**Background**
Car body lines hold sheet metal in welding fixtures while robots join it. Our customers need a pneumatic toggle clamp with a swinging arm that fits existing brackets, contour blocks and controls. We expect to sell 15,000 a year.

**Goals**
- 120 N m clamping torque at 5 bar; 380 N m holding torque.
- Opening adjustable from 10° to 135° from outside, with a hand tool.
- Stays shut when air fails; can be released by hand without air.
- Closed arm within 10 minutes of arc of square.
- Full swing in at most 1.5 s with 1 kg of tooling.
- Reports open and closed, with lamps for both and for power; sensing can be replaced on the fixture.
- Works cost near 170 dollars.

**Constraints**
- Broad mounting faces 40 mm apart; only the arm, plugs and fittings may stand outside them. Each has two M6 threads and two 6 H7 holes at opposite corners of a 25 x 35 mm rectangle. Front and rear faces take M6 screws and 6 mm dowels 25 mm apart.
- Tool face 15 mm from the arm's axis, for 42 x 12.4 mm shims: 6 H7 and 7 mm holes in turn, 10 mm apart, the outermost 106 mm out.
- Without the arm, at most 270 mm long and 125 mm front to rear; at most 65 mm across the arm, and 2.3 kg.
- Oil-free air, 8 bar at most, through G1/8 ports; valve and throttles belong to the fixture.
- 10 to 30 V DC, two PNP outputs, four-pin A-coded M12 connector.
- Weld spatter and dust; no regreasing.

We are a mid-sized clamp maker with machining, grinding and assembly. Suppliers offer castings, mouldings, forgings, sheet metal, extrusions, sintered parts, heat treatment, coatings, electronics and standard parts.

---

**What the torques do inside**

At 80 mm from the axis, 120 N m is 1,500 N on the sheet and 380 N m is 4,750 N. The inside sees far more. With a 20 mm crank, the link carries 120/0.020 = 6 kN in clamping and 19 kN at the holding torque. A 15 mm crank would raise that to 25 kN, which is more than the rollers I have room for can take. A 25 mm crank adds about 10 mm of stroke. I keep 20 mm, with a link of 30 mm.

When shut, the link stands square to the piston rod and the crank lies along it. The fork that drives the link goes 0.8 mm past square, about 1.5°, and lands on the housing. At 6 kN the link then pushes it further shut with 6,000 x 0.8/30 = 160 N, so the clamp needs no air to stay closed.

The link presses the fork sideways with its whole force. A sliding shoe at friction 0.1 would cost 600 N, nearly all that a piston of this size gives. So the fork pin carries a needle roller at each end. The link's two eyes still rub: 2 x 6,000 x 0.1 x 6/30 = 240 N at the rod. Opening therefore takes about 240 + 160 = 400 N. For closing I estimate 400 to 500 N as the torque builds up.

**Getting the piston between the mounting faces**

I want about 625 N at 5 bar, the area of a 40 mm piston. With 4 mm walls a round bore of that size is 48 mm thick, and the faces are 40 mm apart. A round 32 mm bore fits, but on the rod side it gives only 346 N, too little to open. A flat oval of 32 x 46.1 mm has 1,255 mm²: 628 N to shut and 571 N to open.

The fork travels 60.9 mm for 135°. Fully open, the effective lever is still nearly 10 mm, so the piston starts the arm with about 6 N m. One kilogram at the outermost tool hole needs about 1 N m.

**Adjusting without growing longer**

A stop screw behind the piston is the obvious adjuster. For 10° it must hold the piston 46 mm forward, so at 135° that length stands outside and makes the clamp about 289 mm long. Instead the hollow rod screws onto an M8 x 1 spindle on the fork. A 5 mm key through the bottom cap turns the rod in the piston, and 46 turns cover the range. At 10°, 23 mm of thread are still engaged. A padded set screw presses on the spindle and keeps the setting.

**Housing**

A seam through the cylinder would cross the piston seal, so the cylinder and one half of the toggle housing are one body, and a cover closes the other half. Each half holds one shaft bearing and one roller track, so the large forces close within each half and don't pull on the cover screws.

I choose 7075-T6 for both, and 6061-T6 for the bottom cap. Body, cover and cap come to about 0.84 kg; in steel they would be 2.4 kg, over the whole allowance. A die casting would be cheaper to shape, but pores and silicon suit neither 8 bar nor a hard-anodised bore. Both halves are drop forgings milled all over. Forging saves metal here but probably little money, as every face is cut anyway.

A roller at 9.5 kN has a 7.8 mm contact line. On aluminium that is about 1,380 MPa and would dent it, so each track has a hardened, ground 42CrMo4 plate where the toggle locks.

**Toggle parts**

The fork pin is 12 mm. At 19 kN it bends with about 76 N m, or 450 MPa, so it is hardened 100Cr6, like the crank pin; both are headed and ground. The fork itself carries the piston's push and the landing on the housing. It is turned and milled from 16MnCr5 and case-hardened, because its cheeks keep the needles in. Link and crank shaft are of the same steel.

The shaft runs in bought full-complement drawn cups, 22 x 28 x 10 mm. At the holding torque each takes √(19² + 4.75²)/2 = 9.8 kN against a static rating of 20 kN. Plain bushes would lose some 7 N m to friction in clamping. Bronze washers 0.4 mm thick, stamped from strip, take the arm's side load and shield the bearings.

Two M6 set screws stop the crank's cheeks directly opposite the link. The link is 0.045 mm longer than its 30 mm span: 0.02 mm takes up play and 0.025 mm preloads the toggle. The arm then has a definite closed place.

A small pin through the head rises when the fork is home. A tap on it drives the fork back over centre. At the other end of the stroke, the adjuster's 14 mm head enters a seal in the cap, and the last air leaves through a 0.7 mm hole.

**Arm**

The shaft ends in 16 mm squares. The arm sits on them in vees under two screwed caps, so it can be changed without opening the housing. Milled from solid, the arm would need a 2 kg block for less than half a kilogram of product, so the cost aim makes it a forging in 42CrMo4. Heel, throat and back stay as forged; vees, tool face and holes are machined together. At 135° its bridge clears the head by 2.9 mm, and its rounded inner corners by about 0.4 mm.

**Air and signals**

Closing air enters the cap at the rear; a spare port on its broad side is plugged. Opening air enters the block and reaches the cylinder's roof through a drilled duct.

The sensing is one cartridge of moulded PBT with two inductive switches. A round collar on the rod trips "open" at any turn of the adjuster, and a lug on the fork trips "closed". Their six leads are potted and end in a keyed plug on the board, so no cable moves. The M12 connector points along the cylinder to save depth. After two screws, and with the clamp open, the cartridge swings out.

**Assembly**

The body lies with its parting face up. Bearing, dowels, track plate and gland go in first, then fork, lower roller, crank with link, fork pin and upper roller. The piston and rod enter from the cylinder's mouth, and the rod is screwed onto the spindle. Release pin, cartridge and cover follow. The stops are set at dead centre before the bottom cap, washers and arm go on.

**Check against the brief**

- Clamping torque: to be tested; I estimate 400 to 500 N needed against 628 N.
- Holding torque: missed so far, and to be tested once the bearings are changed. The drawn cups have a static safety of 2.0, where 3 is usual. The roller needles see about 3,500 MPa when evenly loaded, below the customary 4,000, but more toward one end as the pin bends. I treat 380 N m as a limit, not a working load. The cups must give way to ones rated at 3 x 9.8 = 29.4 kN or more. On the same shaft these would be about 14 mm wide and make the 34 mm head 34 + 2 x 4 = 42 mm thick, past the mounting faces, so the shaft must become thicker too; the room for its larger seats beside the stops has to be worked out. The needles' pressure with the pin bent has to be worked out too.
- Opening 10° to 135°, set from outside: met, as the 69 mm spindle gives the 46 mm needed and keeps 23 mm in the rod.
- Shut without air: met by geometry at 0.8 mm past square. Hand release takes about 400 N at the fork; to be tested.
- Closed angle: to be tested. I expect a scatter of about 7 minutes, which leaves little, so every clamp is gauged.
- Swing: to be tested with 1 kg; throttled to 60 mm/s it takes 1.0 s. The cushion doesn't replace the throttles.
- Signals, lamps, supply and connector: provided; switching points to be tested. At a 10 V supply the board's diode takes about 0.7 V and leaves the switches 9.3 V, too little for a type rated from 10 V, so theirs is rated from 9 V. Replacement on the fixture: missed so far. The cartridge comes off in place, unless a bracket on the rear face covers its rail, but its "closed" switch is set to one clamp before potting, so a spare may trip at the wrong place. Every cartridge must instead be set on one master gauge and pinned to the body; the pin needs a place, as a screw's head fills the corner of the flange that the hood leaves free, and whether each clamp then trips it within the 0.8 mm past square has to be worked out. A question to the buyer: may a clamp on a rear bracket be taken off to change its cartridge?
- Mounting and tool faces: met. The broad faces are 40 mm apart with holes at 25 x 35 mm, those at front and rear are 25 mm apart, and the tool face lies 15 mm from the axis with its outermost hole 106 mm out.
- Size: met, at 243 mm long with the release pin up (270 allowed), 55 mm across the arm's screw heads (65) and 110 mm front to rear (125).
- Mass: met, 2.0 kg of 2.3.
- 8 bar: the cap screws see about 310 N each; leakage to be tested. The G1/8 spot face on the body is 14.5 mm and the cap is only 12.5 mm thick, so wide fitting collars won't seat. This is open: I must ask the buyer which fittings the lines use, and wider ones need a larger spot face and a thicker cap.
- Spatter and dust: to be tested. The shaft has washers but no lip seal, for friction and width. That stays open: if dust passes the washers, a seal must go in beside the bearings, and its room be found along with theirs. Grease for life: to be tested, also on the piston and rod seals, as oil-free air brings them none.
- Cost: not costed; it has to be worked out against the 170 dollars before release. The forged arm, headed pins, bought bearings and moulded cartridge serve it.

Two more places are tight. The recess for each stop leaves 1.5 mm of wall to the bearing seat, whose stress at 9.8 kN has to be worked out. Under full load the toggle may snap home with a blow I estimate at 8 kN, on about 54 mm² of aluminium; that needs an endurance test.

The model that follows doesn't have the stronger bearings or the pinned cartridge yet. Bearings, cartridge setting, cost and the questions about rear brackets and fittings each hold up its release.

design.py (build123d, millimetres) builds the pieces and their assembly, and ends with product, the parts list, where each made piece names the folder of its shop programs. Its other words: bodies: what moves as one, the first standing still; joins: how the copies of a body hold; joints: a tree, each at 0 in the pose drawn; after: joints that move first; holds_by: the pair that keeps a setting, or hand, or load; flexible: thin and springy; stops: copies that meet at the end of a range; loops: pins that close a linkage; followers: pushed along until they touch; cables: drawn only; order: each copy with the way it comes from, and how far; show: about six seconds of the product at work; stands: false if it is held, hung or bolted down; mounted: what a wall, door or bench holds; pushed: stays until it is moved on; yearly: how many are made in a year; spec: the ratings, loads, sizes and flows of such a product; aside: pushed off its place meanwhile; drives: what moves each axis; tools: tool points with their payload; tolerances: datums, sizes and fits that matter, by piece. Part 1 of 2:

FILE: design.py
"""Pneumatic toggle clamp, size 40: 120 N m clamping, 380 N m holding (missed so far), opening 10 to 135 degrees.

It lies on its cover. x runs from the cylinder to the head, y from the sensor cartridge to the
front, z along the arm shaft. The shells have their origin on the shaft, in the parting plane.
"""

import math

from build123d import *


# Threads: major diameter and pitch
M3, M4, M5, M6, M8_FINE = (3, 0.5), (4, 0.7), (5, 0.8), (6, 1), (8, 1)
G18 = (9.73, 0.907)  # G1/8, ISO 228
LEAD_IN = 0.3
SEAL_LEAD, SEAL_ANGLE = 0.6, 30  # a side, at every mouth that a seal enters
SEAL_LEAD_L = SEAL_LEAD / math.tan(math.radians(SEAL_ANGLE))
RUN_OUT = 2.5  # pitches drilled beyond a blind thread
PRESS, RUNNING, GLUE_GAP = 0.02, 0.03, 0.2  # on diameter

# Toggle
CRANK_X, CRANK_Y, TOGGLE_SPAN = 20, 2, 30  # the crank pin's place when shut; fully open, link and crank stay 26 degrees out of line
ROD_Y = CRANK_Y - TOGGLE_SPAN  # at dead centre the link lies square to the rod
PIN_D, PIN_CHAMFER = 12, 0.3
FORK_PIN_D, CRANK_PIN_D, FORK_EYE = PIN_D - 0.01, PIN_D - 0.02, PIN_D + 0.02  # h5, g6 and F7
TOGGLE_PLAY = (PIN_D - FORK_PIN_D) + (PIN_D - CRANK_PIN_D) / 2  # needles and both eyes of the link; the rollers lie on their plates
STOP_PRELOAD = 0.025  # about 1.7 kN in the link at dead centre, and 1 kN at home
LINK = TOGGLE_SPAN + TOGGLE_PLAY + STOP_PRELOAD  # so that the arm stands square on the closed stops
OVER_CENTRE = 0.8  # locks without air, and unlocks with the air that shut it
OPENING, LEAST_OPENING = 135, 10
POSE = 69


def fork_x(opened):
    """Place of the fork pin along the rod when the arm is so many degrees open."""
    eye = Vector(CRANK_X, CRANK_Y).rotate(Axis.Z, -opened)
    return eye.X - math.sqrt(LINK**2 - (eye.Y - ROD_Y) ** 2)


FORK_OPEN, FORK_SHUT = fork_x(OPENING), CRANK_X + OVER_CENTRE
STROKE = FORK_SHUT - FORK_OPEN
ADVANCE = fork_x(POSE) - FORK_OPEN  # of the piston from the bottom cap

# Housing, outside
BOTTOM, BLOCK_X, WAIST_X, HEAD_X, CHIN_X, TOP = -190, -96.5, -63, -24.5, -23, 46
REAR, WAIST_REAR, WAIST_FRONT, BLOCK_FRONT, FRONT = -63, -59, 0, 3.5, 18
BODY_T, HEAD_T = 40, 34
BROW_R, NAPE_R, CHIN_R = 15, 25, 20
PAD_X, SWING_R = -25, 27  # the mounting pads stand clear of the open arm and of its hub
CYLINDER_W, CYLINDER_CHAMFER, CHAMFER_END_X, CHAMFER_END_R = 55, 2.5, -103, 5.5
CAP_T = 12.5
MOUTH_X = BOTTOM + CAP_T
COVER_X = BLOCK_X + 0.1  # the cover ends just short of the cylinder

MOUNT_DEPTH, MOUNT_DOWEL, MOUNT_DOWEL_DEPTH = 10, 6, 8
SIDE_X, SIDE_Y, SIDE_PITCH_X, SIDE_PITCH_Y = -48.5, -29, 25, 35
KEYWAY_W, KEYWAY_DEPTH = 8, 3
EDGE_X, EDGE_PITCH = -42, 25  # front and rear
SIDE_THREADS = [(SIDE_X + s * SIDE_PITCH_X / 2, SIDE_Y - s * SIDE_PITCH_Y / 2) for s in (1, -1)]
SIDE_DOWELS = [(SIDE_X + s * SIDE_PITCH_X / 2, SIDE_Y + s * SIDE_PITCH_Y / 2) for s in (1, -1)]
EDGE_THREADS = [EDGE_X + s * EDGE_PITCH / 2 for s in (1, -1)]
EDGE_Z = EDGE_PITCH / 2

# What joins the shells
DOWELS, DOWEL_D, KNOCK_OUT_D = [(29, -51), (-82, -1.5)], 5, 4.5
DOWEL_L, DOWEL_DEPTH = 26, 10  # they guide the cover before the roller enters its track
SHELL_SCREWS = [(39, 4), (37, -42), (1, -52), (-90.5, -2.5)]
SHELL_SCREW_L, SHELL_SCREW_SEAT, SHELL_THREAD, SHELL_CLEAR, SHELL_COUNTERBORE = 20, 11.5, 10, 5.5, 9

# Opening scale on the cover, read at the back of the arm
SCALE_R, SCALE_FROM, SCALE_STEP, TICK_L, TICK_W, TICK_DEPTH = 40, 30, 15, 4, 1, 0.3
SCALE = [LEAST_OPENING, *range(SCALE_FROM, OPENING + 1, SCALE_STEP)]

# Fork, link and crank
CRANK_EYE = CRANK_PIN_D - PRESS
LINK_T, LINK_EYE_R, LINK_WAIST, LINK_EDGE, CLEVIS = 6, 9, 13, 0.4, 6.4
FORK_W, FORK_T, FORK_THROAT, FORK_CORNER, FORK_ROOT_R = 18, 11, 9.5, 1, 0.5
NEEDLE_D, NEEDLE_L, NEEDLE_PLAY = 2.5, 7.8, 0.1  # 18 in each roller: static rating 12.3 kN, against 9.5 at the holding torque
ROLLER_D, ROLLER_W, ROLLER_EDGE, ROLLER_RELIEF_D, ROLLER_RELIEF_W = 24, 8.8, 0.5, 17.4, 0.5
ROLLER_BORE, ROLLER_DEPTH, ROLLER_Z = PIN_D + 2 * NEEDLE_D, NEEDLE_L + NEEDLE_PLAY, FORK_T / 2 + NEEDLE_PLAY
FORK_PIN_L = 2 * (ROLLER_Z + NEEDLE_L)
CRANK_T, CRANK_W, CRANK_HUB_D, CRANK_CORNER, CRANK_BLEND_R = 12, 20, 27, 6, 8
CRANK_BACK, CRANK_FLANK = CRANK_Y - CRANK_W / 2, CRANK_Y + CRANK_W / 2
CLEVIS_X, CLEVIS_KNEE, LINK_LEAN = CRANK_X - LINK_EYE_R - 1, -2, 25  # the slot's floor falls away where the link leans

# Closed stops: a set screw in each shell meets a cheek of the crank, and is set from outside to preload the toggle
STOP_Z, STOP_L = 4.6, 6

# Housing, inside
POCKET_DEPTH, POCKET_R, POCKET_CORNER_R, HUB_ROOM_D, CEILING = 6.5, 3.2, 6, 29, 33
POCKET_FRONT, POCKET_OPEN = CRANK_FLANK + 0.6, 3.5 - CRANK_BACK  # room beside the crank, shut and open
STOP_ROOM_W, STOP_ROOM_DEPTH = 8, 8
TRACK_REAR, TRACK_FRONT, TRACK_DEPTH = ROD_Y - ROLLER_D / 2, ROD_Y + ROLLER_D / 2 + 0.1, ROLLER_Z + ROLLER_W + 0.2
TRACK_LEAD_X, TRACK_LEAD_OFF = (-24, 28), 1  # chamfer that leads the roller in
LANE_R = 11.8
SLOT_X, SLOT_END, SLOT_DEPTH, SLOT_LEAD = -94, -5.5, 6, 1  # for the sensor cartridge; the chamfer clears its rail's root
BEARING_D, BEARING_W, JOURNAL_D = 28, 10, 22  # full-complement drawn cup: static rating 20 kN, against 9.8 at the holding torque and 3.1 in clamping
BEARING_SEAT, JOURNAL, NEEDLE_CIRCLE = BEARING_D - 0.04, JOURNAL_D - 0.01, JOURNAL_D + 0.02  # R6 in light metal, h6, F8
LIP_Z, LIP_D = HEAD_T / 2 - 0.8, 22.6  # the shoulder that the cup is pressed against
SUPPORT_X, SUPPORT_L, SUPPORT_T, SUPPORT_H, SUPPORT_CHAMFER, SUPPORT_PLAY = 17, 20, 6, 14, 3, 0.2
SUPPORT_SCREW_Z, SUPPORT_SCREW_L, SUPPORT_SCREW_SEAT, SUPPORT_CLEAR, SUPPORT_COUNTERBORE = 4, 16, -57, 3.4, 6
RELEASE_D, RELEASE_HEAD_D, RELEASE_HEAD_T, RELEASE_LIFT, RELEASE_PLAY = 6, 9, 2, 3, 0.2
NICHE_D, NICHE_H = 10, 2.3  # a round seat for the release pin's foot; the fork's cheeks land on the ceiling beside it
NICHE_X = CEILING + NICHE_H - math.sqrt(NICHE_D**2 - RELEASE_HEAD_D**2) / 2
FORK_HEAD = CEILING - FORK_SHUT  # it meets the ceiling just past dead centre

# Cylinder: a flat oval with the area of a 40 mm piston
RATED_D, BORE_T, BORE_DEPTH = 40, 32, 75
BORE_W = BORE_T + round(math.pi * (RATED_D**2 - BORE_T**2) / 4 / BORE_T, 1)
ROOF_X = MOUTH_X + BORE_DEPTH
MOUTH_STEP, MOUTH_STEP_DEPTH, CAP_SEAL_CORD = 2.1, 1.15, 1.5
CAP_SCREW_PITCH, CAP_SCREW_L, CAP_SCREW_SINK, CAP_THREAD, CAP_CLEAR, CAP_COUNTERBORE = (45, 30), 16, 4.2, 9.5, 4.5, 7.5
CAP_SCREWS = [(a * CAP_SCREW_PITCH[0] / 2, b * CAP_SCREW_PITCH[1] / 2) for a, b in ((1, 1), (-1, 1), (-1, -1), (1, -1))]

# Air: G1/8 ports
PORT, PORT_THREAD, PORT_CORE, PORT_SPOT_D, PORT_SPOT_DEPTH = (-71.5, -5), 8, 8.8, 14.5, 0.5
AIR_D = 4
DUCT_AT, DUCT_END = (-10.8, 5.5), -71  # from the cylinder's roof to the port
DUCT_D = 8  # the thinnest drill that reaches through the bore
PORT_DEPTH = BODY_T / 2 - PORT_SPOT_DEPTH - DUCT_AT[1]  # the port ends level with the duct's axis
CAP_PORT_THREAD, CAP_PORT_DEPTH, CAP_AIR_END = 7.5, 9, 6.5
PLUG_D, PLUG_HEAD, PLUG_L, PLUG_KEY, PLUG_RING_T, PLUG_RING_BORE = 13.5, 2, 5.5, 5, 1, 10
PLUG_SINK, PLUG_SINK_D = 1.5, 14.5  # of the adjuster's plug

# Bottom cap and cushion
SPIGOT_H, SPIGOT_PLAY, LANDING_D = 3.2, 0.1, 23
CUSHION_D, CUSHION_L, CUSHION_BORE, CUSHION_DEPTH = 14, 5, 14.4, 7
CUSHION_GROOVE_D, CUSHION_GROOVE_Z, BLEED_D, BLEED_MOUTH_D, BLEED_AT = 16.4, 2.2, 0.7, 2, -14
SMALL_CORD, SMALL_GROOVE_W = 1.5, 2

# Piston, gland and rod
PISTON_T, PISTON_PLAY, PISTON_BOSS_D, PISTON_BOSS_H, PISTON_DISH_D = 13, 0.6, 22, 3.4, 23
PISTON_CORD, PISTON_GROOVE_W, PISTON_GROOVE_DEPTH, PISTON_GROOVE_Z = 2.62, 3.2, 2.3, 6.2
BAND_W, BAND_T, BAND_PLAY, BAND_Z, BAND_GAP = 2.5, 1.55, 0.05, 10.5, 2  # guide tape, which alone touches the bore
PISTON_GROOVES = [(PISTON_GROOVE_Z, PISTON_GROOVE_W, PISTON_GROOVE_DEPTH), (BAND_Z, BAND_W, BAND_T + BAND_PLAY)]
GLAND_D, GLAND_PRESS, GLAND_FLANGE_D, GLAND_FLANGE_T = 18, 0.05, 22, 6
GLAND_L = GLAND_FLANGE_T + BLOCK_X - ROOF_X
GLAND_GROOVE_D, GLAND_GROOVE_Z = 15.7, 9
ROD_SEAL_D, ROD_CORD, ROD_GROOVE_D, ROD_GROOVE_W, ROD_GROOVE_Z = 11.5, 2, 15.3, 2.5, 3  # the ring is stretched on the rod
HUB_T = PISTON_T - GLAND_FLANGE_T
ROD_D, ROD_L, ROD_TAP = 12, 90.5, 10
ROD_PLAY = 0.09  # the chrome takes 0.02 of it, and pressing the gland in 0.03
SWIVEL_D, SWIVEL_L, SWIVEL_PLAY, SWIVEL_GROOVE_D, SWIVEL_SEAL_D = 9, HUB_T + 0.2, 0.05, 6.7, 6.5
STUD_L, STUD_RELIEF_D, STUD_RELIEF_W, KEY_DEPTH = 8.5, 4.6, 1.6, 3.5

# Adjuster: the rod screws on the fork's spindle, and meets the fork at the full opening
ROD_END = MOUTH_X + HUB_T + ROD_L  # with the piston at the bottom
FORK_L = FORK_OPEN - ROD_END
SPINDLE_L = math.ceil(STROKE) + M8_FINE[0]  # the fork meets the ceiling while 8 of the thread are still in the rod
SPINDLE_TAP, SPINDLE_RELIEF_D, SPINDLE_RELIEF_W = SPINDLE_L + 1.5, 6.6, 2
COLLAR_D, COLLAR_BORE, COLLAR_W = 22.4, 11, 7
NOSE_D, NOSE_L = COLLAR_BORE - RUNNING, COLLAR_W + 0.2
NOSE_LEAD = (ROD_D - ROD_PLAY - NOSE_D) / 2 / math.tan(math.radians(SEAL_ANGLE))  # leads the rod through its seal
FRICTION_Z, FRICTION_HOLE = ROD_L - NOSE_L + COLLAR_W / 2, 4.1
FRICTION_L, FRICTION_KEY, FRICTION_PAD_D, FRICTION_PAD_H = 6, 2, 2.5, 0.5
LUG_R, LUG_X = 10.9, (-FORK_L, 4 - FORK_L)  # lug and collar alone come near the switches

# Shaft ends and arm
SQUARE, SHAFT_L, CENTRE_D, CENTRE_SINK_D, CENTRE_DEPTH = 16, 54, 2.5, 4, 5
ARM_GAP = 35
SHOULDER_R = 0.5
SHOULDER_Z = HEAD_T / 2 - SHOULDER_R
CORNER_D, JOURNAL_LEAD = 21.4, 0.6  # the squares' corners pass the needles, and a cone leads the journal in
WASHER_D, WASHER_T, WASHER_PLAY = 30, 0.4, 0.2  # between head and arm
LEG_T = (SHAFT_L - ARM_GAP) / 2
NOTCH = SQUARE / math.sqrt(2)
HUB_W, LEG_LOW, LEG_HIGH, ELBOW_X = 41, 14.5, 36, 2.5
THROAT_R, ELBOW_R, HEEL_R = 9, 4, 12
HUB_DRAFT = 5  # both ends of the hub leave the forging die
BRIDGE_X, BRIDGE_END, BRIDGE_INNER_R, BRIDGE_OUTER_R = 69.5, 77, 3.5, 4
ARM_L, TIP_W, TOOL_FACE, TIP_H, TOOL_PAD_W = 112, 12, 15, 20, 20
TOOL_FIRST, TOOL_PITCH, TOOL_DOWEL, TOOL_CLEAR = 6, 10, 6, 7  # takes the 42 x 12.4 shims of size 40
TOOL_DOWELS = [ARM_L - TOOL_FIRST - k * TOOL_PITCH for k in (0, 2)]
TOOL_BOLTS = [ARM_L - TOOL_FIRST - k * TOOL_PITCH for k in (1, 3)]
CLAMP_PITCH, CLAMP_Z, CLAMP_THREAD, CLAMP_CLEAR, CLAMP_SCREW_L = 31, 22.5, 10, 6.4, 16
CLAMP_FLANGE, CLAMP_BACK, CLAMP_BACK_W, CLAMP_GAP = 7, 15.5, 20.5, 1
LOCK_WASHER_D, LOCK_WASHER_T = 10, 0.7  # no wider than the screw's head
CHECK_R = 80  # where the arm is rated

# Sensor cartridge: its origin is on the rear face, x along the rod, z outward
CARTRIDGE_X, DRAFT, SHUT_OFF, WALL = -78.5, 1, 5, 2  # SHUT_OFF: draft where the mould's halves meet
ROUND, COVE, EDGE_R = 1.5, WALL / 2, 0.6  # upright corners, inside corners, and the outside's edges
FLANGE_X, FLANGE_W, FLANGE_T = (BLOCK_X - CARTRIDGE_X, 15), 32, 3.5
HOOD_X, HOOD_STEP_X, HOOD_STEP_H, HOOD_H = (-17, 14.5), 12.5, 13, 22.5
SLOPE_X, SLOPE_ANGLE = -4, 45  # the long slope falls from here toward the cylinder
NOOK, NOOK_R = (-7.5, 8), 4  # the near corner is left free for the flange's screw
CROWN_AT, CROWN_D, CROWN_H = (3.5, -1), 12, 1.3
M12_Z, M12_X, M12_OUT, M12_BACK, M12_FLATS = 12, HOOD_X[0], 10, -0.5, 10
M12_D, M12_PINS, M12_PIN_D, M12_MOUTH, M12_MOUTH_DEPTH, M12_KEY = 12, 5, 1, 8.4, 9, 1.4  # M12 x 1, A-coded, IEC 61076-2-101
M12_LEG_X, M12_LEG_D, M12_LEG_L, M12_LEG_HOLE = (-2, -4.5), 0.8, 2.6, 1
DUST_CAP_D, DUST_CAP_L, DUST_CAP_END = 13.5, 10.5, 1
HOLD_AT, KNOB_D, KNOB_H, KNOB_NECK_D, KNOB_NECK_H, KNOB_KEY = (-1.5, 10.5), 8, 4, 5, 2, 4  # the cartridge's screw
SEAT_DEPTH, SEAT_D, HOLD_SCREW_L, HOLD_THREAD, HOLD_CLEAR, HOLD_BOSS = 1.5, 8.4, 29, 9.5, 5.5, 9.5
HOLD_PLAIN, KNOB_KEY_DEPTH = 17, 2.5  # its shank is threaded at the tip only
FLANGE_SCREW_AT, FLANGE_SCREW_L, FLANGE_THREAD, FLANGE_CLEAR = (-13, 12), 12, 10, 4.5
PEGS, M12_PEGS, PEG_D, PEG_H = [(-9, 6.9), (2, 13.7)], [(-14, 2.5), (-14, -2.5)], 2, 1.5
RAIL_X, RAIL_W, RAIL_SINK, RAIL_H, RAIL_RAMP, CHANNEL_W = (-13.3, 70), 11.6, 4.2, 21, 0.5, 7
SWITCH_L, SWITCH_W, SWITCH_T, SWITCH_SPOT, SWITCH_GAP, SWITCH_PLAY = 16, 8, 4.7, 4, 0.9, 0.4
SWITCH_Z = REAR - ROD_Y + COLLAR_D / 2 + SWITCH_GAP
OPEN_LEAD = 1.5  # at the open stop the collar's edge has passed the sensing spot by so much
SHUT_TRIP, SHUT_SET = 0.3, 1  # the shut switch is slid in its seat, by 1 either way, until it trips 0.3 past dead centre, and then potted
OPEN_SWITCH = ROD_END - NOSE_L + OPEN_LEAD - CARTRIDGE_X
SHUT_SWITCH = CRANK_X + SHUT_TRIP + LUG_X[1] - CARTRIDGE_X
BOARD_X, BOARD_Y, BOARD_T, BOARD_PLAY, WINDOW_X = (-7.5, 13.3), (-14.7, 4.5), 1.6, 0.25, (-6, 12)
BOARD_NOTCH, BOARD_NOTCH_R = (1, -1.5), 1  # where the switches' leads come up
SOCKET_AT, SOCKET_PITCH, SOCKET_SIZE, SOCKET_FLOOR, LEAD_PLUG_SIZE = (6, -4.15), 1, (8, 2.9, 4.25), 1.3, (7, 1.9, 5)  # JST SH, 6 ways
WIRE_D, WIRE_GAP, WIRE_Y = 0.8, 0.9, 1.1  # 0.08 mm2
LAMPS, PIPE_D, PIPE_L, PIPE_HEAD_D, PIPE_HEAD_T = [(-1.5, -10.5), (3.2, -10.5), (7.9, -10.5)], 3, 17.5, 3.8, 0.5

MID = CLAMP_Z + LOCK_WASHER_D / 2  # height of the parting plane
LOW = (Align.CENTER, Align.CENTER, Align.MIN)
HIGH = (Align.CENTER, Align.CENTER, Align.MAX)


def facing(normal, points):
    """Places for holes, their z out of the face."""
    return [Plane(origin=point, z_dir=normal).location for point in points]


def across(width):
    return -width / 2, width / 2


def box_sketch(xs, ys, radius=0):
    with BuildSketch() as s:
        with Locations(((xs[0] + xs[1]) / 2, (ys[0] + ys[1]) / 2)):
            Rectangle(abs(xs[1] - xs[0]), abs(ys[1] - ys[0]))
        if radius:
            fillet(s.vertices(), radius)
    return s.sketch


def near(shape, *points):
    """The corners of a sketch that lie at these points."""
    return [shape.vertices().sort_by_distance((*point, 0))[0] for point in points]


def oval(grow=0):
    """The cylinder's bore, so much larger all round."""
    with BuildSketch() as s:
        SlotOverall(BORE_W + 2 * grow, BORE_T + 2 * grow)
    return s.sketch


def pitch_d(thread):
    """The blank that a thread is rolled on."""
    return round(thread[0] - 0.65 * thread[1], 2)


def led_in(d, depth):
    CounterSinkHole(d / 2, d / 2 + LEAD_IN, depth, 90)


def seal_led_in(d, depth):
    CounterSinkHole(d / 2, d / 2 + SEAL_LEAD, depth, 2 * SEAL_ANGLE)


def tapped(thread, depth):
    d, pitch = thread
    led_in(d, depth)
    Cylinder((d - pitch) / 2, depth + RUN_OUT * pitch, align=HIGH, mode=Mode.SUBTRACT)


def air_port(thread, depth):
    led_in(G18[0], thread)
    Cylinder(PORT_CORE / 2, depth, align=HIGH, mode=Mode.SUBTRACT)


# ---------------------------------------------------------------- housing


def shell_outline(start):
    with BuildSketch() as s:
        add(box_sketch((HEAD_X, TOP), (REAR, FRONT)))
        for corner, radius in (((TOP, FRONT), BROW_R), ((TOP, REAR), NAPE_R), ((HEAD_X, FRONT), CHIN_R)):
            fillet(near(s, corner), radius)
        add(box_sketch((HEAD_X, CHIN_X), (WAIST_FRONT, FRONT)), mode=Mode.SUBTRACT)
        add(box_sketch((WAIST_X, CHIN_X), (WAIST_REAR, WAIST_FRONT)))
        add(box_sketch((start, WAIST_X), (REAR, BLOCK_FRONT)))
    return s.sketch


def head_relief():
    """What is lowered for the legs of the arm."""
    with BuildSketch() as s:
        add(box_sketch((PAD_X, TOP + SWING_R), (REAR - SWING_R, FRONT + SWING_R)))
        Circle(SWING_R)
    return s.sketch


def toggle_pocket():
    """Room for the crank's whole swing, and for the fork's head."""
    a = math.radians(OPENING)
    shoulder = (-POCKET_OPEN * math.sin(a), -POCKET_OPEN * math.cos(a))
    meets = shoulder[0] + (shoulder[1] - ROD_Y) / math.tan(a)
    with BuildSketch() as s:
        Polygon((meets, TRACK_REAR), (CEILING, TRACK_REAR), (CEILING, POCKET_FRONT), (0, POCKET_FRONT), shoulder, (meets, ROD_Y), align=None)
        fillet(near(s, (CEILING, POCKET_FRONT)), POCKET_CORNER_R)
        fillet(near(s, (CEILING, TRACK_REAR), (meets, TRACK_REAR), (meets, ROD_Y)), POCKET_R)
        Circle(HUB_ROOM_D / 2)
    return s.sketch


def rod_lane(start):
    """Where rod and collar run, however they are turned."""
    return box_sketch((start, FORK_OPEN), (ROD_Y - LANE_R, ROD_Y + LANE_R), POCKET_R)


def roller_track():
    """The roller's groove, with the seat of the support plate behind it."""
    seat = (SUPPORT_X - (SUPPORT_L + SUPPORT_PLAY) / 2, SUPPORT_X + (SUPPORT_L + SUPPORT_PLAY) / 2)
    start, back = FORK_OPEN - ROLLER_D / 2 - 1, TRACK_REAR - SUPPORT_T
    with BuildSketch() as s:
        add(box_sketch((start, CEILING), (TRACK_REAR, TRACK_FRONT), POCKET_R))
        add(box_sketch(seat, (back, ROD_Y)))
        fillet(near(s, (seat[0], back), (seat[1], back)), POCKET_R)
    return s.sketch


def cartridge_slot():
    """Open to the rear; its upper end runs on under the head's lip."""
    with BuildSketch() as s:
        add(box_sketch((SLOT_X, SLOT_END), (WAIST_REAR, ROD_Y), POCKET_R))
        add(box_sketch((SLOT_X, HEAD_X), (REAR - SLOT_DEPTH, ROD_Y), POCKET_R))
    return s.sketch


def stop_room():
    """Where the closed stop's thread runs out."""
    half = M6[0] / 2 + POCKET_R
    return box_sketch((CRANK_X - half, CRANK_X + half), (POCKET_FRONT - STOP_ROOM_W, POCKET_FRONT), POCKET_R)


def rooms(lane_start):
    """The pockets of a shell, with their depths."""
    return {"toggle's pocket": (toggle_pocket(), POCKET_DEPTH), "rod's lane": (rod_lane(lane_start), LANE_R),
            "cartridge's slot": (cartridge_slot(), SLOT_DEPTH), "roller's track": (roller_track(), TRACK_DEPTH)}


CHAMFER_ENDS = [(CHAMFER_END_X, ROD_Y + s * (CYLINDER_W / 2 + CHAMFER_END_R - CYLINDER_CHAMFER)) for s in (1, -1)]
DOWEL_MOUTHS = [(x, y, (HEAD_T if x > HEAD_X else BODY_T) / 2) for x, y in DOWELS]
TICKS = [math.degrees(math.acos(LEG_HIGH / SCALE_R)) - a for a in SCALE]
COVER_LANE_X = BLOCK_X - POCKET_R  # the cover's lane runs out at its end
SLOT_LEAD_X = (SLOT_X + 2.5 * SLOT_LEAD, WAIST_X + 2 * SLOT_LEAD)


def shell(start, lane_start):
    """What both halves of the housing share, above the parting plane."""
    face = BODY_T / 2
    with BuildPart() as p:
        extrude(shell_outline(start), face)
        extrude(Plane.XY.offset(HEAD_T / 2) * head_relief(), face, mode=Mode.SUBTRACT)
        # side mounting
        with Locations((SIDE_X, SIDE_Y, face)):
            Box(KEYWAY_W, FRONT - REAR, KEYWAY_DEPTH, align=HIGH, mode=Mode.SUBTRACT)
        with Locations(*[(*at, face) for at in SIDE_THREADS]):
            tapped(M6, MOUNT_DEPTH)
        with Locations(*[(*at, face) for at in SIDE_DOWELS]):
            led_in(MOUNT_DOWEL, MOUNT_DOWEL_DEPTH)
        # front and rear mounting
        for y, way in ((WAIST_FRONT, 1), (WAIST_REAR, -1)):
            with Locations(*facing((0, way, 0), [(x, y, EDGE_Z) for x in EDGE_THREADS])):
                tapped(M6, MOUNT_DEPTH)
            with Locations(*facing((0, way, 0), [(EDGE_X, y, EDGE_Z)])):
                led_in(MOUNT_DOWEL, MOUNT_DOWEL_DEPTH)
        # rooms of the toggle
        for room, depth in (*rooms(lane_start).values(), (stop_room(), STOP_ROOM_DEPTH)):
            extrude(room, depth, dir=(0, 0, 1), mode=Mode.SUBTRACT)
        with BuildSketch(Plane.XY.offset(POCKET_DEPTH)):
            with Locations((sum(TRACK_LEAD_X) / 2, TRACK_FRONT - TRACK_LEAD_OFF)):
                SlotCenterToCenter(TRACK_LEAD_X[1] - TRACK_LEAD_X[0], 2 * (TRACK_LEAD_OFF + LEAD_IN))
        extrude(amount=TRACK_LEAD_OFF, taper=45, mode=Mode.SUBTRACT)
        with BuildSketch(Plane.XZ.offset(-REAR)):
            with Locations((sum(SLOT_LEAD_X) / 2, SLOT_DEPTH - SLOT_LEAD)):
                SlotCenterToCenter(SLOT_LEAD_X[1] - SLOT_LEAD_X[0], 4 * SLOT_LEAD)
        extrude(amount=-1.5 * SLOT_LEAD, taper=45, mode=Mode.SUBTRACT)
        # the bearing's seat ends on a lip
        Hole(LIP_D / 2)
        with Locations(*facing((0, 0, -1), [(0, 0, POCKET_DEPTH)])):
            led_in(BEARING_SEAT, LIP_Z - POCKET_DEPTH)
        with Locations(*facing((0, 1, 0), [(CRANK_X, FRONT, STOP_Z)])):
            led_in(M6[0], FRONT - POCKET_FRONT + 1)
        with Locations(*facing((1, 0, 0), [(TOP, ROD_Y, 0)])):
            Cylinder(RELEASE_D / 2, TOP - CEILING, align=HIGH, mode=Mode.SUBTRACT)
        with Locations(*facing((1, 0, 0), [(NICHE_X, ROD_Y, 0)])):
            Sphere(NICHE_D / 2, mode=Mode.SUBTRACT)
        with Locations(*facing((0, -1, 0), [(SUPPORT_X, REAR, SUPPORT_SCREW_Z)])):
            CounterBoreHole(SUPPORT_CLEAR / 2, SUPPORT_COUNTERBORE / 2, SUPPORT_SCREW_SEAT - REAR, TRACK_REAR - REAR)
    return p.part


def cylinder_outline():
    with BuildSketch() as s:
        Rectangle(CYLINDER_W, BODY_T)
        chamfer(s.vertices(), CYLINDER_CHAMFER)
    return s.sketch


def on_rod(x):
    """A plane across the rod line: its x is the clamp's y, its z points to the head."""
    return Plane(origin=(x, ROD_Y, 0), x_dir=(0, 1, 0), z_dir=(1, 0, 0))


def make_body():
    """The cylinder and the near shell in one piece."""
    half = shell(BLOCK_X, BLOCK_X)
    with BuildPart() as p:
        add(half)
        extrude(on_rod(MOUTH_X) * cylinder_outline(), CHAMFER_END_X - MOUTH_X)
        extrude(on_rod(CHAMFER_END_X) * box_sketch(across(CYLINDER_W), across(BODY_T)), BLOCK_X - CHAMFER_END_X)
        with Locations(*[place for s in (1, -1) for place in facing((0, 0, s), [(*at, s * BODY_T / 2) for at in CHAMFER_ENDS])]):
            Cone(0, CHAMFER_END_R, CHAMFER_END_R, align=HIGH, mode=Mode.SUBTRACT)
        extrude(on_rod(MOUTH_X) * oval(), BORE_DEPTH, mode=Mode.SUBTRACT)
        extrude(on_rod(MOUTH_X) * oval(MOUTH_STEP), MOUTH_STEP_DEPTH, mode=Mode.SUBTRACT)
        loft([on_rod(MOUTH_X + MOUTH_STEP_DEPTH) * oval(SEAL_LEAD), on_rod(MOUTH_X + MOUTH_STEP_DEPTH + SEAL_LEAD_L) * oval()], ruled=True, mode=Mode.SUBTRACT)
        with Locations(*facing((-1, 0, 0), [(ROOF_X, ROD_Y, 0)])):
            seal_led_in(GLAND_D, BLOCK_X - ROOF_X + 1)
        with Locations(*facing((-1, 0, 0), [(MOUTH_X, ROD_Y + y, z) for y, z in CAP_SCREWS])):
            tapped(M4, CAP_THREAD)
        # port of the rod side
        with Locations(*facing((-1, 0, 0), [(ROOF_X, *DUCT_AT)])):
            Cylinder(DUCT_D / 2, DUCT_END - ROOF_X, align=HIGH, mode=Mode.SUBTRACT)
        with Locations((*PORT, BODY_T / 2)):
            Hole(PORT_SPOT_D / 2, PORT_SPOT_DEPTH)
        with Locations((*PORT, BODY_T / 2 - PORT_SPOT_DEPTH)):
            air_port(PORT_THREAD, PORT_DEPTH)
        with Locations(*facing((0, 0, -1), [(*at, 0) for at in DOWELS])):
            led_in(DOWEL_D - PRESS, DOWEL_DEPTH)
            Hole(DOWEL_D / 2 - 0.1, DOWEL_DEPTH + 0.5)
        with Locations(*DOWEL_MOUTHS):
            led_in(KNOCK_OUT_D, BODY_T / 2)
        with Locations(*facing((0, 0, -1), [(*at, 0) for at in SHELL_SCREWS])):
            tapped(M5, SHELL_THREAD)
        with Locations(*facing((0, -1, 0), [(CARTRIDGE_X + HOLD_AT[0], REAR, HOLD_AT[1])])):
            tapped(M5, HOLD_THREAD)
        with Locations(*facing((0, -1, 0), [(CARTRIDGE_X + FLANGE_SCREW_AT[0], REAR, FLANGE_SCREW_AT[1])])):
            tapped(M4, FLANGE_THREAD)
    return p.part


def make_cover():
    """The far shell"""
    half = mirror(shell(COVER_X, COVER_LANE_X), Plane.XY)
    with BuildPart() as p:
        add(half)
        with Locations(*DOWELS):
            led_in(DOWEL_D + PRESS, BODY_T / 2)
        with Locations(*facing((0, 0, -1), [(*at, -BODY_T / 2) for at in SHELL_SCREWS])):
            CounterBoreHole(SHELL_CLEAR / 2, SHELL_COUNTERBORE / 2, BODY_T / 2 - SHELL_SCREW_SEAT, BODY_T / 2)
        with BuildSketch(Plane.XY.offset(-HEAD_T / 2)):
            with Locations(*[Rot(Z=a) * Pos(SCALE_R, 0) for a in TICKS]):
                SlotOverall(TICK_L, TICK_W)
        extrude(amount=TICK_DEPTH, mode=Mode.SUBTRACT)
    return p.part


def make_bottom_cap():
    """Origin on the rod line, in the face that meets the cylinder."""
    with BuildPart() as p:
        extrude(cylinder_outline(), -CAP_T)
        extrude(oval(-SPIGOT_PLAY / 2), SPIGOT_H)
        Cylinder(LANDING_D / 2, SPIGOT_H, align=LOW, mode=Mode.SUBTRACT)
        with Locations(*facing((0, 0, -1), [(*at, -CAP_T) for at in CAP_SCREWS])):
            CounterBoreHole(CAP_CLEAR / 2, CAP_COUNTERBORE / 2, CAP_SCREW_SINK, CAP_T)
        # cushion: the last air leaves by the bleed hole
        led_in(CUSHION_BORE, CUSHION_DEPTH)
        with Locations((0, 0, -CUSHION_GROOVE_Z)):
            Cylinder(CUSHION_GROOVE_D / 2, SMALL_GROOVE_W, mode=Mode.SUBTRACT)
        with Locations((BLEED_AT, 0, SPIGOT_H)):
            CounterBoreHole(BLEED_D / 2, BLEED_MOUTH_D / 2, SPIGOT_H, SPIGOT_H + CAP_T / 2)
        # the way to the adjuster
        with Locations(*facing((0, 0, -1), [(0, 0, -CAP_T)])):
            CounterBoreHole(G18[0] / 2, PLUG_SINK_D / 2, PLUG_SINK, CAP_T - CUSHION_DEPTH)
        # the spare port at the side, and the closing port at the rear
        for way, reach in (((0, 1, 0), BODY_T / 2), ((-1, 0, 0), CYLINDER_W / 2)):
            with Locations(*facing(way, [Vector(way) * reach + (0, 0, -CAP_T / 2)])):
                air_port(CAP_PORT_THREAD, CAP_PORT_DEPTH)
                Hole(AIR_D / 2, reach - CAP_AIR_END)
    return p.part


def make_support_plate():
    """Hard track for a roller near dead centre; origin at its screw, in the track's face"""
    with BuildPart() as p:
        with BuildSketch(Plane.XY.offset(TRACK_DEPTH - SUPPORT_SCREW_Z)) as s:
            add(box_sketch((-SUPPORT_L / 2, SUPPORT_L / 2), (-SUPPORT_T, 0)))
            chamfer(s.vertices().group_by(Axis.Y)[0], SUPPORT_CHAMFER)
        extrude(amount=-SUPPORT_H)
        chamfer(p.edges().group_by(Axis.Y)[-1], LEAD_IN)
        with Locations(*facing((0, -1, 0), [(0, -SUPPORT_T, 0)])):
            led_in(M3[0], SUPPORT_T)
    return p.part


RELEASE_L = TOP - CEILING + RELEASE_LIFT + RELEASE_HEAD_T


def make_release_pin():
    """The fork lifts it when the toggle is home; a tap on it unlocks the clamp"""
    with BuildPart() as p:
        with Locations((0, 0, 0), (0, 0, RELEASE_L - RELEASE_HEAD_T)):
            Cylinder(RELEASE_HEAD_D / 2, RELEASE_HEAD_T, align=LOW)
        Cylinder((RELEASE_D - RELEASE_PLAY) / 2, RELEASE_L, align=LOW)
        ends = p.edges().filter_by(GeomType.CIRCLE).group_by(Axis.Z)
        chamfer(ends[0] + ends[-1], LEAD_IN)
    return p.part


# ---------------------------------------------------------------- piston and rod


def make_gland():
    """Guides and seals the rod; the air holds its flange on the cylinder's roof."""
    with BuildPart() as p:
        Cylinder(GLAND_FLANGE_D / 2, GLAND_FLANGE_T, align=LOW)
        Cylinder((GLAND_D + GLAND_PRESS) / 2, GLAND_L, align=LOW)
        Hole(ROD_D / 2)
        ends = p.edges().filter_by(GeomType.CIRCLE).group_by(Axis.Z)
        chamfer(ends[0] + ends[-1], LEAD_IN)
        with Locations((0, 0, ROD_GROOVE_Z)):
            Cylinder(ROD_GROOVE_D / 2, ROD_GROOVE_W, mode=Mode.SUBTRACT)
        revolve(groove(GLAND_GROOVE_D, GLAND_GROOVE_Z, SMALL_GROOVE_W), Axis.Z, mode=Mode.SUBTRACT)
    return p.part


def groove(d, z, width):
    """Section of an outside groove with its floor at d."""
    return Plane.XZ * box_sketch((d / 2, d), (z - width / 2, z + width / 2))


def make_piston():
    """Its dish takes the gland's flange, and its boss lands on the bottom cap."""
    with BuildPart() as p:
        extrude(Plane.XY.offset(PISTON_BOSS_H) * oval(-PISTON_PLAY / 2), PISTON_T - PISTON_BOSS_H)
        Cylinder(PISTON_BOSS_D / 2, PISTON_BOSS_H, align=LOW)
        for z, width, depth in PISTON_GROOVES:
            with BuildSketch(Plane.XY.offset(z)):
                add(oval())
                add(oval(-depth), mode=Mode.SUBTRACT)
            extrude(amount=width / 2, both=True, mode=Mode.SUBTRACT)
        with Locations((0, 0, PISTON_T)):
            Hole(PISTON_DISH_D / 2, GLAND_FLANGE_T)
        with Locations(*facing((0, 0, -1), [(0, 0, 0)])):
            seal_led_in(SWIVEL_D, HUB_T)
    return p.part


def make_piston_rod():
    """Turned, it screws the fork's spindle out and lessens the opening."""
    shank = ROD_L - NOSE_L - NOSE_LEAD
    with BuildPart() as p:
        Cylinder((ROD_D - ROD_PLAY) / 2, shank, align=LOW)
        chamfer(p.edges().sort_by(Axis.Z)[0], LEAD_IN)
        with Locations((0, 0, shank)):
            Cone((ROD_D - ROD_PLAY) / 2, NOSE_D / 2, NOSE_LEAD, align=LOW)
        Cylinder(NOSE_D / 2, ROD_L, align=LOW)
        chamfer(p.edges().sort_by(Axis.Z)[-1], LEAD_IN)
        with Locations((0, 0, ROD_L)):
            tapped(M8_FINE, SPINDLE_TAP)
        with Locations(*facing((0, 0, -1), [(0, 0, 0)])):
            tapped(M6, ROD_TAP)
        with Locations(*facing((0, -1, 0), [(0, 0, FRICTION_Z)])):
            Cylinder(FRICTION_HOLE / 2, ROD_D, align=LOW, mode=Mode.SUBTRACT)
    return p.part


def make_adjuster_screw():
    """Locked in the rod, it turns in the piston; its head is the cushion's spigot. Origin under the head."""
    with BuildPart() as p:
        Cylinder(CUSHION_D / 2, CUSHION_L, align=HIGH)
        chamfer(p.edges().sort_by(Axis.Z)[0], 2 * LEAD_IN)
        Cylinder((SWIVEL_D - SWIVEL_PLAY) / 2, SWIVEL_L, align=LOW)
        chamfer(p.edges().sort_by(Axis.Z)[-1], LEAD_IN)
        Cylinder(M6[0] / 2, SWIVEL_L + STUD_L, align=LOW)
        chamfer(p.edges().sort_by(Axis.Z)[-1], 0.7 * M6[1])
        revolve(groove(SWIVEL_GROOVE_D, SWIVEL_L / 2, SMALL_GROOVE_W), Axis.Z, mode=Mode.SUBTRACT)
        revolve(groove(STUD_RELIEF_D, SWIVEL_L + STUD_RELIEF_W / 2, STUD_RELIEF_W), Axis.Z, mode=Mode.SUBTRACT)
        with BuildSketch(Plane.XY.offset(-CUSHION_L)):
            RegularPolygon(PLUG_KEY / 2, 6, major_radius=False)
        extrude(amount=KEY_DEPTH, mode=Mode.SUBTRACT)
    return p.part


def make_target_collar():
    """Trips the open switch at any turn of the rod. Its screw keys it to the rod, and presses a pad on the spindle to keep the setting."""
    with BuildPart() as p:
        add(ring(COLLAR_BORE, COLLAR_D, COLLAR_W, LEAD_IN))
        with Locations(*facing((0, -1, 0), [(0, -COLLAR_D / 2, COLLAR_W / 2)])):
            led_in(M4[0], COLLAR_D / 2)
    return p.part


# ---------------------------------------------------------------- toggle


def make_fork():
    """Origin at its pin; the spindle screws into the rod, the lug trips the shut switch, and the hard cheeks keep the needles in."""
    with BuildPart() as p:
        with BuildSketch() as s:
            add(box_sketch((-FORK_L, FORK_HEAD), across(FORK_W)))
            chamfer(s.vertices().group_by(Axis.X)[-1], FORK_CORNER)
            add(box_sketch(LUG_X, (-LUG_R, 0)))
            fillet(near(s, (LUG_X[1], -FORK_W / 2)), FORK_ROOT_R)
        extrude(amount=FORK_T / 2, both=True)
        extrude(Plane.XZ * box_sketch((-FORK_THROAT, 2 * FORK_HEAD), across(CLEVIS), FORK_ROOT_R), FORK_W, both=True, mode=Mode.SUBTRACT)
        with Locations(*facing((0, 0, -1), [(0, 0, -FORK_T / 2)])):
            led_in(FORK_EYE, FORK_T)
        with Locations(*facing((-1, 0, 0), [(-FORK_L, 0, 0)])):
            Cylinder(SPINDLE_RELIEF_D / 2, SPINDLE_RELIEF_W, align=LOW)
        with Locations(*facing((-1, 0, 0), [(-FORK_L - SPINDLE_RELIEF_W, 0, 0)])):
            Cylinder(M8_FINE[0] / 2, SPINDLE_L - SPINDLE_RELIEF_W, align=LOW)
        chamfer(p.edges().sort_by(Axis.X)[0], 0.7 * M8_FINE[1])
    return p.part


def link_outline():
    """Two eyes and a waist that is tangent to both; origin at the fork pin."""
    dip = LINK_EYE_R - LINK_WAIST / 2
    off = ((LINK / 2) ** 2 - dip**2) / (2 * dip)
    share = LINK_EYE_R / math.hypot(LINK / 2, off)
    x, y = share * LINK / 2, share * off
    with BuildSketch() as s:
        with BuildLine():
            ThreePointArc((x, y), (-LINK_EYE_R, 0), (x, -y))
            ThreePointArc((x, -y), (LINK / 2, -LINK_WAIST / 2), (LINK - x, -y))
            ThreePointArc((LINK - x, -y), (LINK + LINK_EYE_R, 0), (LINK - x, y))
            ThreePointArc((LINK - x, y), (LINK / 2, LINK_WAIST / 2), (x, y))
        make_face()
    return s.sketch


def make_link():
    with BuildPart() as p:
        extrude(link_outline(), LINK_T / 2, both=True)
        chamfer(p.edges().filter_by(Plane.XY), LINK_EDGE)
        for side in (1, -1):
            with Locations(*facing((0, 0, side), [(x, 0, side * LINK_T / 2) for x in (0, LINK)])):
                led_in(PIN_D, LINK_T / 2)
    return p.part


def pin(d, length, edge):
    with BuildPart() as p:
        Cylinder(d / 2, length, align=LOW)
        chamfer(p.edges().filter_by(GeomType.CIRCLE), edge)
    return p.part


def make_fork_pin():
    return pin(FORK_PIN_D, FORK_PIN_L, PIN_CHAMFER)


def make_crank_pin():
    return pin(CRANK_PIN_D, CRANK_T, PIN_CHAMFER)


def ring(bore, d, width, edge=0):
    with BuildPart() as p:
        Cylinder(d / 2, width, align=LOW)
        Hole(bore / 2)
        if edge:
            chamfer(p.edges().filter_by(GeomType.CIRCLE), edge)
    return p.part


def make_roller():
    """A cup: its hard floor stiffens the ring, and keeps needles and pin off the shell."""
    with BuildPart() as p:
        Cylinder(ROLLER_D / 2, ROLLER_W, align=LOW)
        chamfer(p.edges().filter_by(GeomType.CIRCLE), ROLLER_EDGE)
        Cylinder(ROLLER_BORE / 2, ROLLER_DEPTH, align=LOW, mode=Mode.SUBTRACT)
        chamfer(p.edges().group_by(Axis.Z)[0].sort_by(SortBy.RADIUS)[0], LEAD_IN)
        with Locations((0, 0, ROLLER_DEPTH)):
            Cylinder(ROLLER_RELIEF_D / 2, ROLLER_RELIEF_W, align=HIGH, mode=Mode.SUBTRACT)
    return p.part


def shaft_square(play=0):
    with BuildSketch() as s:
        Rectangle(SQUARE + play, SQUARE + play, rotation=45)
        Circle((CORNER_D + play) / 2, mode=Mode.INTERSECT)
    return s.sketch


def make_thrust_washer():
    """Turns with the square, takes the arm's side load to the shell, and shields the bearing from dust."""
    with BuildPart() as p:
        Cylinder(WASHER_D / 2, WASHER_T, align=LOW)
        extrude(shaft_square(WASHER_PLAY), WASHER_T, mode=Mode.SUBTRACT)
    return p.part


def crank_outline():
    with BuildSketch() as s:
        add(box_sketch((0, CRANK_X + CRANK_W / 2), (CRANK_BACK, CRANK_FLANK)))
        chamfer(s.vertices().group_by(Axis.X)[-1], CRANK_CORNER)
        Circle(CRANK_HUB_D / 2)
        fillet(near(s, (CRANK_X / 2, CRANK_FLANK), (CRANK_X / 2, CRANK_BACK)), CRANK_BLEND_R)
    return s.sketch


CLEVIS_FLOOR = [(CLEVIS_X, CRANK_W), (CLEVIS_X, CLEVIS_KNEE), (CLEVIS_X - (CRANK_W + CLEVIS_KNEE) * math.tan(math.radians(LINK_LEAN)), -CRANK_W)]
JOURNAL_PROFILE = [(JOURNAL / 2, CRANK_T / 2), (JOURNAL / 2, SHOULDER_Z - JOURNAL_LEAD), (CORNER_D / 2, SHOULDER_Z)]


def make_crank_shaft():
    """The crank points along x, as it does when the clamp is shut."""
    with BuildPart() as p:
        with BuildSketch(Plane.XZ):
            Polygon((0, CRANK_T / 2), *JOURNAL_PROFILE, (CORNER_D / 2, SHAFT_L / 2), (0, SHAFT_L / 2), align=None)
        revolve(axis=Axis.Z)
        flat = Plane.XZ * box_sketch((SQUARE / 2, JOURNAL_D), (SHOULDER_Z, SHAFT_L), SHOULDER_R)
        for angle in range(45, 360, 90):
            extrude(Rot(Z=angle) * flat, JOURNAL_D / 2, both=True, mode=Mode.SUBTRACT)
        chamfer(p.edges().group_by(Axis.Z)[-1], LEAD_IN)
        mirror(about=Plane.XY)
        extrude(crank_outline(), CRANK_T / 2, both=True)
        with BuildSketch():
            Polygon(*CLEVIS_FLOOR, (2 * CRANK_X, -CRANK_W), (2 * CRANK_X, CRANK_W), align=None)
        extrude(amount=CLEVIS / 2, both=True, mode=Mode.SUBTRACT)
        with Locations((CRANK_X, CRANK_Y, CRANK_T / 2)):
            led_in(CRANK_EYE, CRANK_T)
        with Locations(*[at for s in (1, -1) for at in facing((0, 0, s), [(0, 0, s * SHAFT_L / 2)])]):
            CounterSinkHole(CENTRE_D / 2, CENTRE_SINK_D / 2, CENTRE_DEPTH, 60)
    return p.part


# ---------------------------------------------------------------- arm


def leg_outline():
    """x along the arm, y toward the work; without the notch."""
    slope = math.tan(math.radians(HUB_DRAFT))
    drop = (LEG_HIGH - ELBOW_X - HUB_W / 2) / (1 + slope)
    heel, throat, elbow = (-HUB_W / 2 - slope * drop, -drop), (HUB_W / 2 + slope * LEG_LOW, -LEG_LOW), (ELBOW_X, -LEG_HIGH)
    with BuildSketch() as s:
        Polygon((-HUB_W / 2, 0), heel, elbow, (ARM_L, -LEG_HIGH), (ARM_L, -LEG_LOW), throat, (HUB_W / 2, 0), align=None)
        for corner, radius in ((heel, HEEL_R), (throat, THROAT_R), (elbow, ELBOW_R)):
            fillet(near(s, corner), radius)
    return s.sketch


def arm_plan(inner=BRIDGE_INNER_R):
    """Legs, bridge and tip as the work sees them; y here is along the shaft."""
    with BuildSketch() as s:
        add(box_sketch((-HUB_W / 2 - HEEL_R / 4, BRIDGE_END), (-SHAFT_L / 2, SHAFT_L / 2)))
        add(box_sketch((BRIDGE_X, ARM_L), (-TIP_W / 2, TIP_W / 2)))
        add(box_sketch((-HUB_W, BRIDGE_X), (-ARM_GAP / 2, ARM_GAP / 2), inner), mode=Mode.SUBTRACT)
        fillet(near(s, *[(BRIDGE_END, side * SHAFT_L / 2) for side in (1, -1)]), BRIDGE_OUTER_R)
        fillet(near(s, *[(BRIDGE_END, side * TIP_W / 2) for side in (1, -1)]), inner)
    return s.sketch

def make_arm():
    with BuildPart() as p:
        extrude(leg_outline(), SHAFT_L / 2, both=True)
        extrude(Plane.XZ * arm_plan(), 2 * LEG_HIGH, both=True, mode=Mode.INTERSECT)
        Box(SQUARE, SQUARE, SHAFT_L, rotation=(0, 0, 45), mode=Mode.SUBTRACT)
        # the two tool faces
        for ys in ((-TOOL_FACE, 0), (-TOOL_FACE - 2 * TIP_H, -TOOL_FACE - TIP_H)):
            extrude(box_sketch((BRIDGE_X - TOOL_PITCH, ARM_L), ys), TOOL_PAD_W / 2, both=True, mode=Mode.SUBTRACT)
        for holes, d in ((TOOL_DOWELS, TOOL_DOWEL), (TOOL_BOLTS, TOOL_CLEAR)):
            with Locations(*facing((0, 1, 0), [(x, -TOOL_FACE, 0) for x in holes])):
                led_in(d, TIP_H)
        with Locations(*facing((0, 1, 0), [(a * CLAMP_PITCH / 2, 0, b * CLAMP_Z) for a in (1, -1) for b in (1, -1)])):
            tapped(M6, CLAMP_THREAD)
    return p.part


def arm_cap_outline():
    """It seats on the arm at the rear screw and leaves a gap at the front one, which draws the notches tight."""
    end, back = HUB_W / 2, CLAMP_BACK_W / 2
    with BuildSketch() as s:
        Polygon((-end, 0), (-NOTCH, 0), (0, NOTCH), (NOTCH - CLAMP_GAP, CLAMP_GAP), (end, CLAMP_GAP), (end, CLAMP_FLANGE), (back, CLAMP_FLANGE), (back, CLAMP_BACK), (-back, CLAMP_BACK), (-back, CLAMP_FLANGE), (-end, CLAMP_FLANGE), align=None)
    return s.sketch


def make_arm_cap():
    with BuildPart() as p:
        extrude(arm_cap_outline(), LEG_T / 2, both=True)
        with Locations(*facing((0, 1, 0), [(s * CLAMP_PITCH / 2, CLAMP_FLANGE, 0) for s in (1, -1)])):
            Hole(CLAMP_CLEAR / 2, CLAMP_FLANGE)
    return p.part


# ---------------------------------------------------------------- sensor cartridge


def taper(sketch, start, end, mode=Mode.ADD):
    """Draws a sketch from one height to another with the mould's draft."""
    extrude(Plane.XY.offset(start) * sketch, abs(end - start), dir=(0, 0, math.copysign(1, end - start)), taper=DRAFT, mode=mode)


def lean(height, angle=DRAFT):
    return height * math.tan(math.radians(angle))


def rounded(corners):
    """A polygon of (x, y) and (x, y, radius) corners."""
    with BuildSketch() as s:
        Polygon(*[corner[:2] for corner in corners], align=None)
        for x, y, radius in (corner for corner in corners if len(corner) == 3):
            fillet(near(s, (x, y)), radius)
    return s.sketch


def swell(plan, side, base, height, edge, angle=DRAFT):
    """A plan drawn from its base with draft, and cut to a side view; the edges away from the base are rounded."""
    reach, way = plan.bounding_box().diagonal, (0, 0, math.copysign(1, height))
    with BuildPart() as p:
        extrude(Plane.XY.offset(base) * plan, abs(height), dir=way)
        draft(p.faces().filter_by(Plane.XY, reverse=True), Plane(origin=(0, 0, base), z_dir=way), angle)
        extrude(Plane.XZ * side, 2 * reach, both=True, mode=Mode.INTERSECT)
        top = [face for face in p.faces() if abs(face.normal_at().Y) < 1e-6 and face.normal_at().Z * height > 0 and all(abs(v.Z - base) > 1e-4 for v in face.vertices())]
        rims = [rim for face in top for rim in face.edges()]
        fillet([rim for rim in rims if rims.count(rim) == 1], edge)
    return p.part


def switch_span(spot, way, play):
    """Ends of a switch's pocket; way is where its nose points."""
    return spot + way * (SWITCH_SPOT + play), spot - way * (SWITCH_L - SWITCH_SPOT + play)


def rail_step(past=RAIL_H):
    """Side view of what lies behind the rail, which is sunk below the rear mounting face."""
    far, back = RAIL_X[1] + past, FLANGE_X[1] - RAIL_RAMP * (FLANGE_T + 1) / RAIL_SINK
    return rounded([(back, FLANGE_T + 1), (FLANGE_X[1] + RAIL_RAMP, -RAIL_SINK, COVE), (far, -RAIL_SINK), (far, FLANGE_T + 1)])


def wire_channel():
    """Open to the toggle; under the flange it is deeper"""
    xs, step, floor = (RAIL_X[0] + WALL, RAIL_X[1] - WALL), FLANGE_X[1] - WALL, -RAIL_SINK - WALL
    side = rounded([(xs[0] - 1, -RAIL_H - 1), (xs[1] + 1, -RAIL_H - 1), (xs[1] + 1, floor), (step + RAIL_RAMP, floor, COVE + WALL), (step - RAIL_RAMP / 2, 0, ROUND), (xs[0] - 1, 0)])
    return swell(box_sketch(xs, across(CHANNEL_W), ROUND + lean(RAIL_H)), side, -RAIL_H, RAIL_H + 1, COVE)


def make_sensor_carrier():
    """T-shaped: the flange lies on the block, and the rail closes the slot between the shells."""
    floor, channel = FLANGE_T - BOARD_T, wire_channel()
    with BuildPart() as p:
        taper(box_sketch(RAIL_X, across(RAIL_W), ROUND), 0, -RAIL_H)
        taper(box_sketch((FLANGE_X[0], RAIL_X[1] + 2 * COVE), across(FLANGE_W), ROUND / 2), 0, FLANGE_T)
        fillet(p.faces().filter_by(Plane.XY).sort_by(Axis.Z)[1].inner_wires()[0].edges(), COVE)
        extrude(Plane.XZ * rail_step(), FLANGE_W, both=True, mode=Mode.SUBTRACT)
        add(channel, mode=Mode.SUBTRACT)
        # seats of the switches
        for seat in ((OPEN_SWITCH, -1, SWITCH_PLAY / 2), (SHUT_SWITCH, 1, SHUT_SET)):
            taper(box_sketch(switch_span(*seat), across(SWITCH_W + SWITCH_PLAY)), -RAIL_H, SWITCH_Z + SWITCH_T, Mode.SUBTRACT)
        # bed of the board, with a window for the wires
        bed = [(low - BOARD_PLAY, high + BOARD_PLAY) for low, high in (BOARD_X, BOARD_Y)]
        taper(box_sketch(*bed, 2 * BOARD_PLAY), FLANGE_T, floor, Mode.SUBTRACT)
        taper(box_sketch(WINDOW_X, across(CHANNEL_W - 1.5), COVE), floor, -COVE, Mode.SUBTRACT)
        with Locations((*HOLD_AT, FLANGE_T)):
            Hole(HOLD_CLEAR / 2, FLANGE_T)
        with Locations((*FLANGE_SCREW_AT, FLANGE_T)):
            Hole(FLANGE_CLEAR / 2, FLANGE_T)
        with Locations(*[(*at, FLANGE_T) for at in PEGS + M12_PEGS]):
            Hole((PEG_D + GLUE_GAP) / 2, PEG_H + GLUE_GAP)
    return p.part


def hood_side(inward=0):
    """Side view of the hood, so far under its skin: the long slope, the back and the step."""
    top, step, foot = HOOD_H - inward, HOOD_STEP_H - inward, FLANGE_T - 1
    brow, wall, end = SLOPE_X + lean(inward, SLOPE_ANGLE / 2), HOOD_STEP_X - inward, HOOD_X[1] + 1
    return rounded([(brow - lean(top - foot, 90 - SLOPE_ANGLE), foot), (end, foot), (end, step), (wall, step, EDGE_R), (wall - lean(top - step), top, COVE + 0.2), (brow, top, ROUND)])


def hood_plan():
    half = FLANGE_W / 2
    return rounded([(HOOD_X[0], -half, ROUND), (HOOD_X[1], -half, COVE), (HOOD_X[1], half, COVE), (NOOK[0], half, NOOK_R), (*NOOK, ROUND), (HOOD_X[0], NOOK[1], COVE)])


def room_plan():
    """Inside the hood's rim; the screw's boss fills the corner beside the nook"""
    half, xs, boss = FLANGE_W / 2 - WALL, (HOOD_X[0] + WALL, HOOD_X[1] - WALL), (HOLD_AT[0] + HOLD_BOSS / 2, HOLD_AT[1] - HOLD_BOSS / 2)
    r = COVE + 0.2
    return rounded([(xs[0], -half, ROUND), (xs[1], -half, r), (xs[1], half, r), (boss[0], half, ROUND), (*boss, HOLD_BOSS / 2), (xs[0], boss[1], r)])


def crown(top):
    """The low dome on the hood's back, and the hollow under it."""
    with BuildSketch(Plane.XZ) as s:
        with BuildLine():
            rise = TangentArc((0, CROWN_H), (CROWN_D / 2, 0), tangent=(1, 0))
            Polyline(rise @ 1, (0, 0), rise @ 0)
        make_face()
    with BuildPart() as p:
        revolve(s.sketch, Axis.Z)
    return p.part.moved(Pos(*CROWN_AT, top))


def plug_neck(play=0, angle=0):
    """Section of the M12 plug where it passes the hood; its flats take the coupling nut's torque."""
    r = (M12_FLATS + play) / 2
    foot = r + lean(M12_Z - FLANGE_T, angle)
    with BuildSketch(Plane.YZ.offset(M12_X)) as s:
        with BuildLine():
            Polyline((-r, M12_Z), (-foot, FLANGE_T), (foot, FLANGE_T), (r, M12_Z))
            ThreePointArc((r, M12_Z), (0, M12_Z + r), (-r, M12_Z))
        make_face()
    return s.sketch


def hood_skin():
    """The hood's outside, solid; its nose leans back where the core comes through."""
    high = HOOD_H - FLANGE_T
    form, dome = swell(hood_plan(), hood_side(), FLANGE_T, high + 1, EDGE_R), crown(HOOD_H)
    with BuildPart() as p:
        add([form, dome])
        with BuildSketch(Plane.XZ):
            Polygon((HOOD_X[0], FLANGE_T), (HOOD_X[0] + lean(high, SHUT_OFF), HOOD_H), (HOOD_X[0], HOOD_H), align=None)
        extrude(amount=FLANGE_W, both=True, mode=Mode.SUBTRACT)
    return p.part


def hood_room():
    """The hollow for board and plug, with the plug's notch through the slope."""
    form, dome = swell(room_plan(), hood_side(WALL), FLANGE_T, HOOD_H, COVE), crown(HOOD_H - WALL)
    with BuildPart() as p:
        add([form, dome])
        extrude(plug_neck(GLUE_GAP, DRAFT), M12_BACK - M12_X, dir=(1, 0, 0))
    return p.part


def hood_screw_hole():
    high = HOOD_H - SEAT_DEPTH - FLANGE_T
    with BuildPart() as p:
        with Locations((*HOLD_AT, FLANGE_T)):
            Cone(HOLD_CLEAR / 2 + lean(high), HOLD_CLEAR / 2, high, align=LOW)
    return p.part
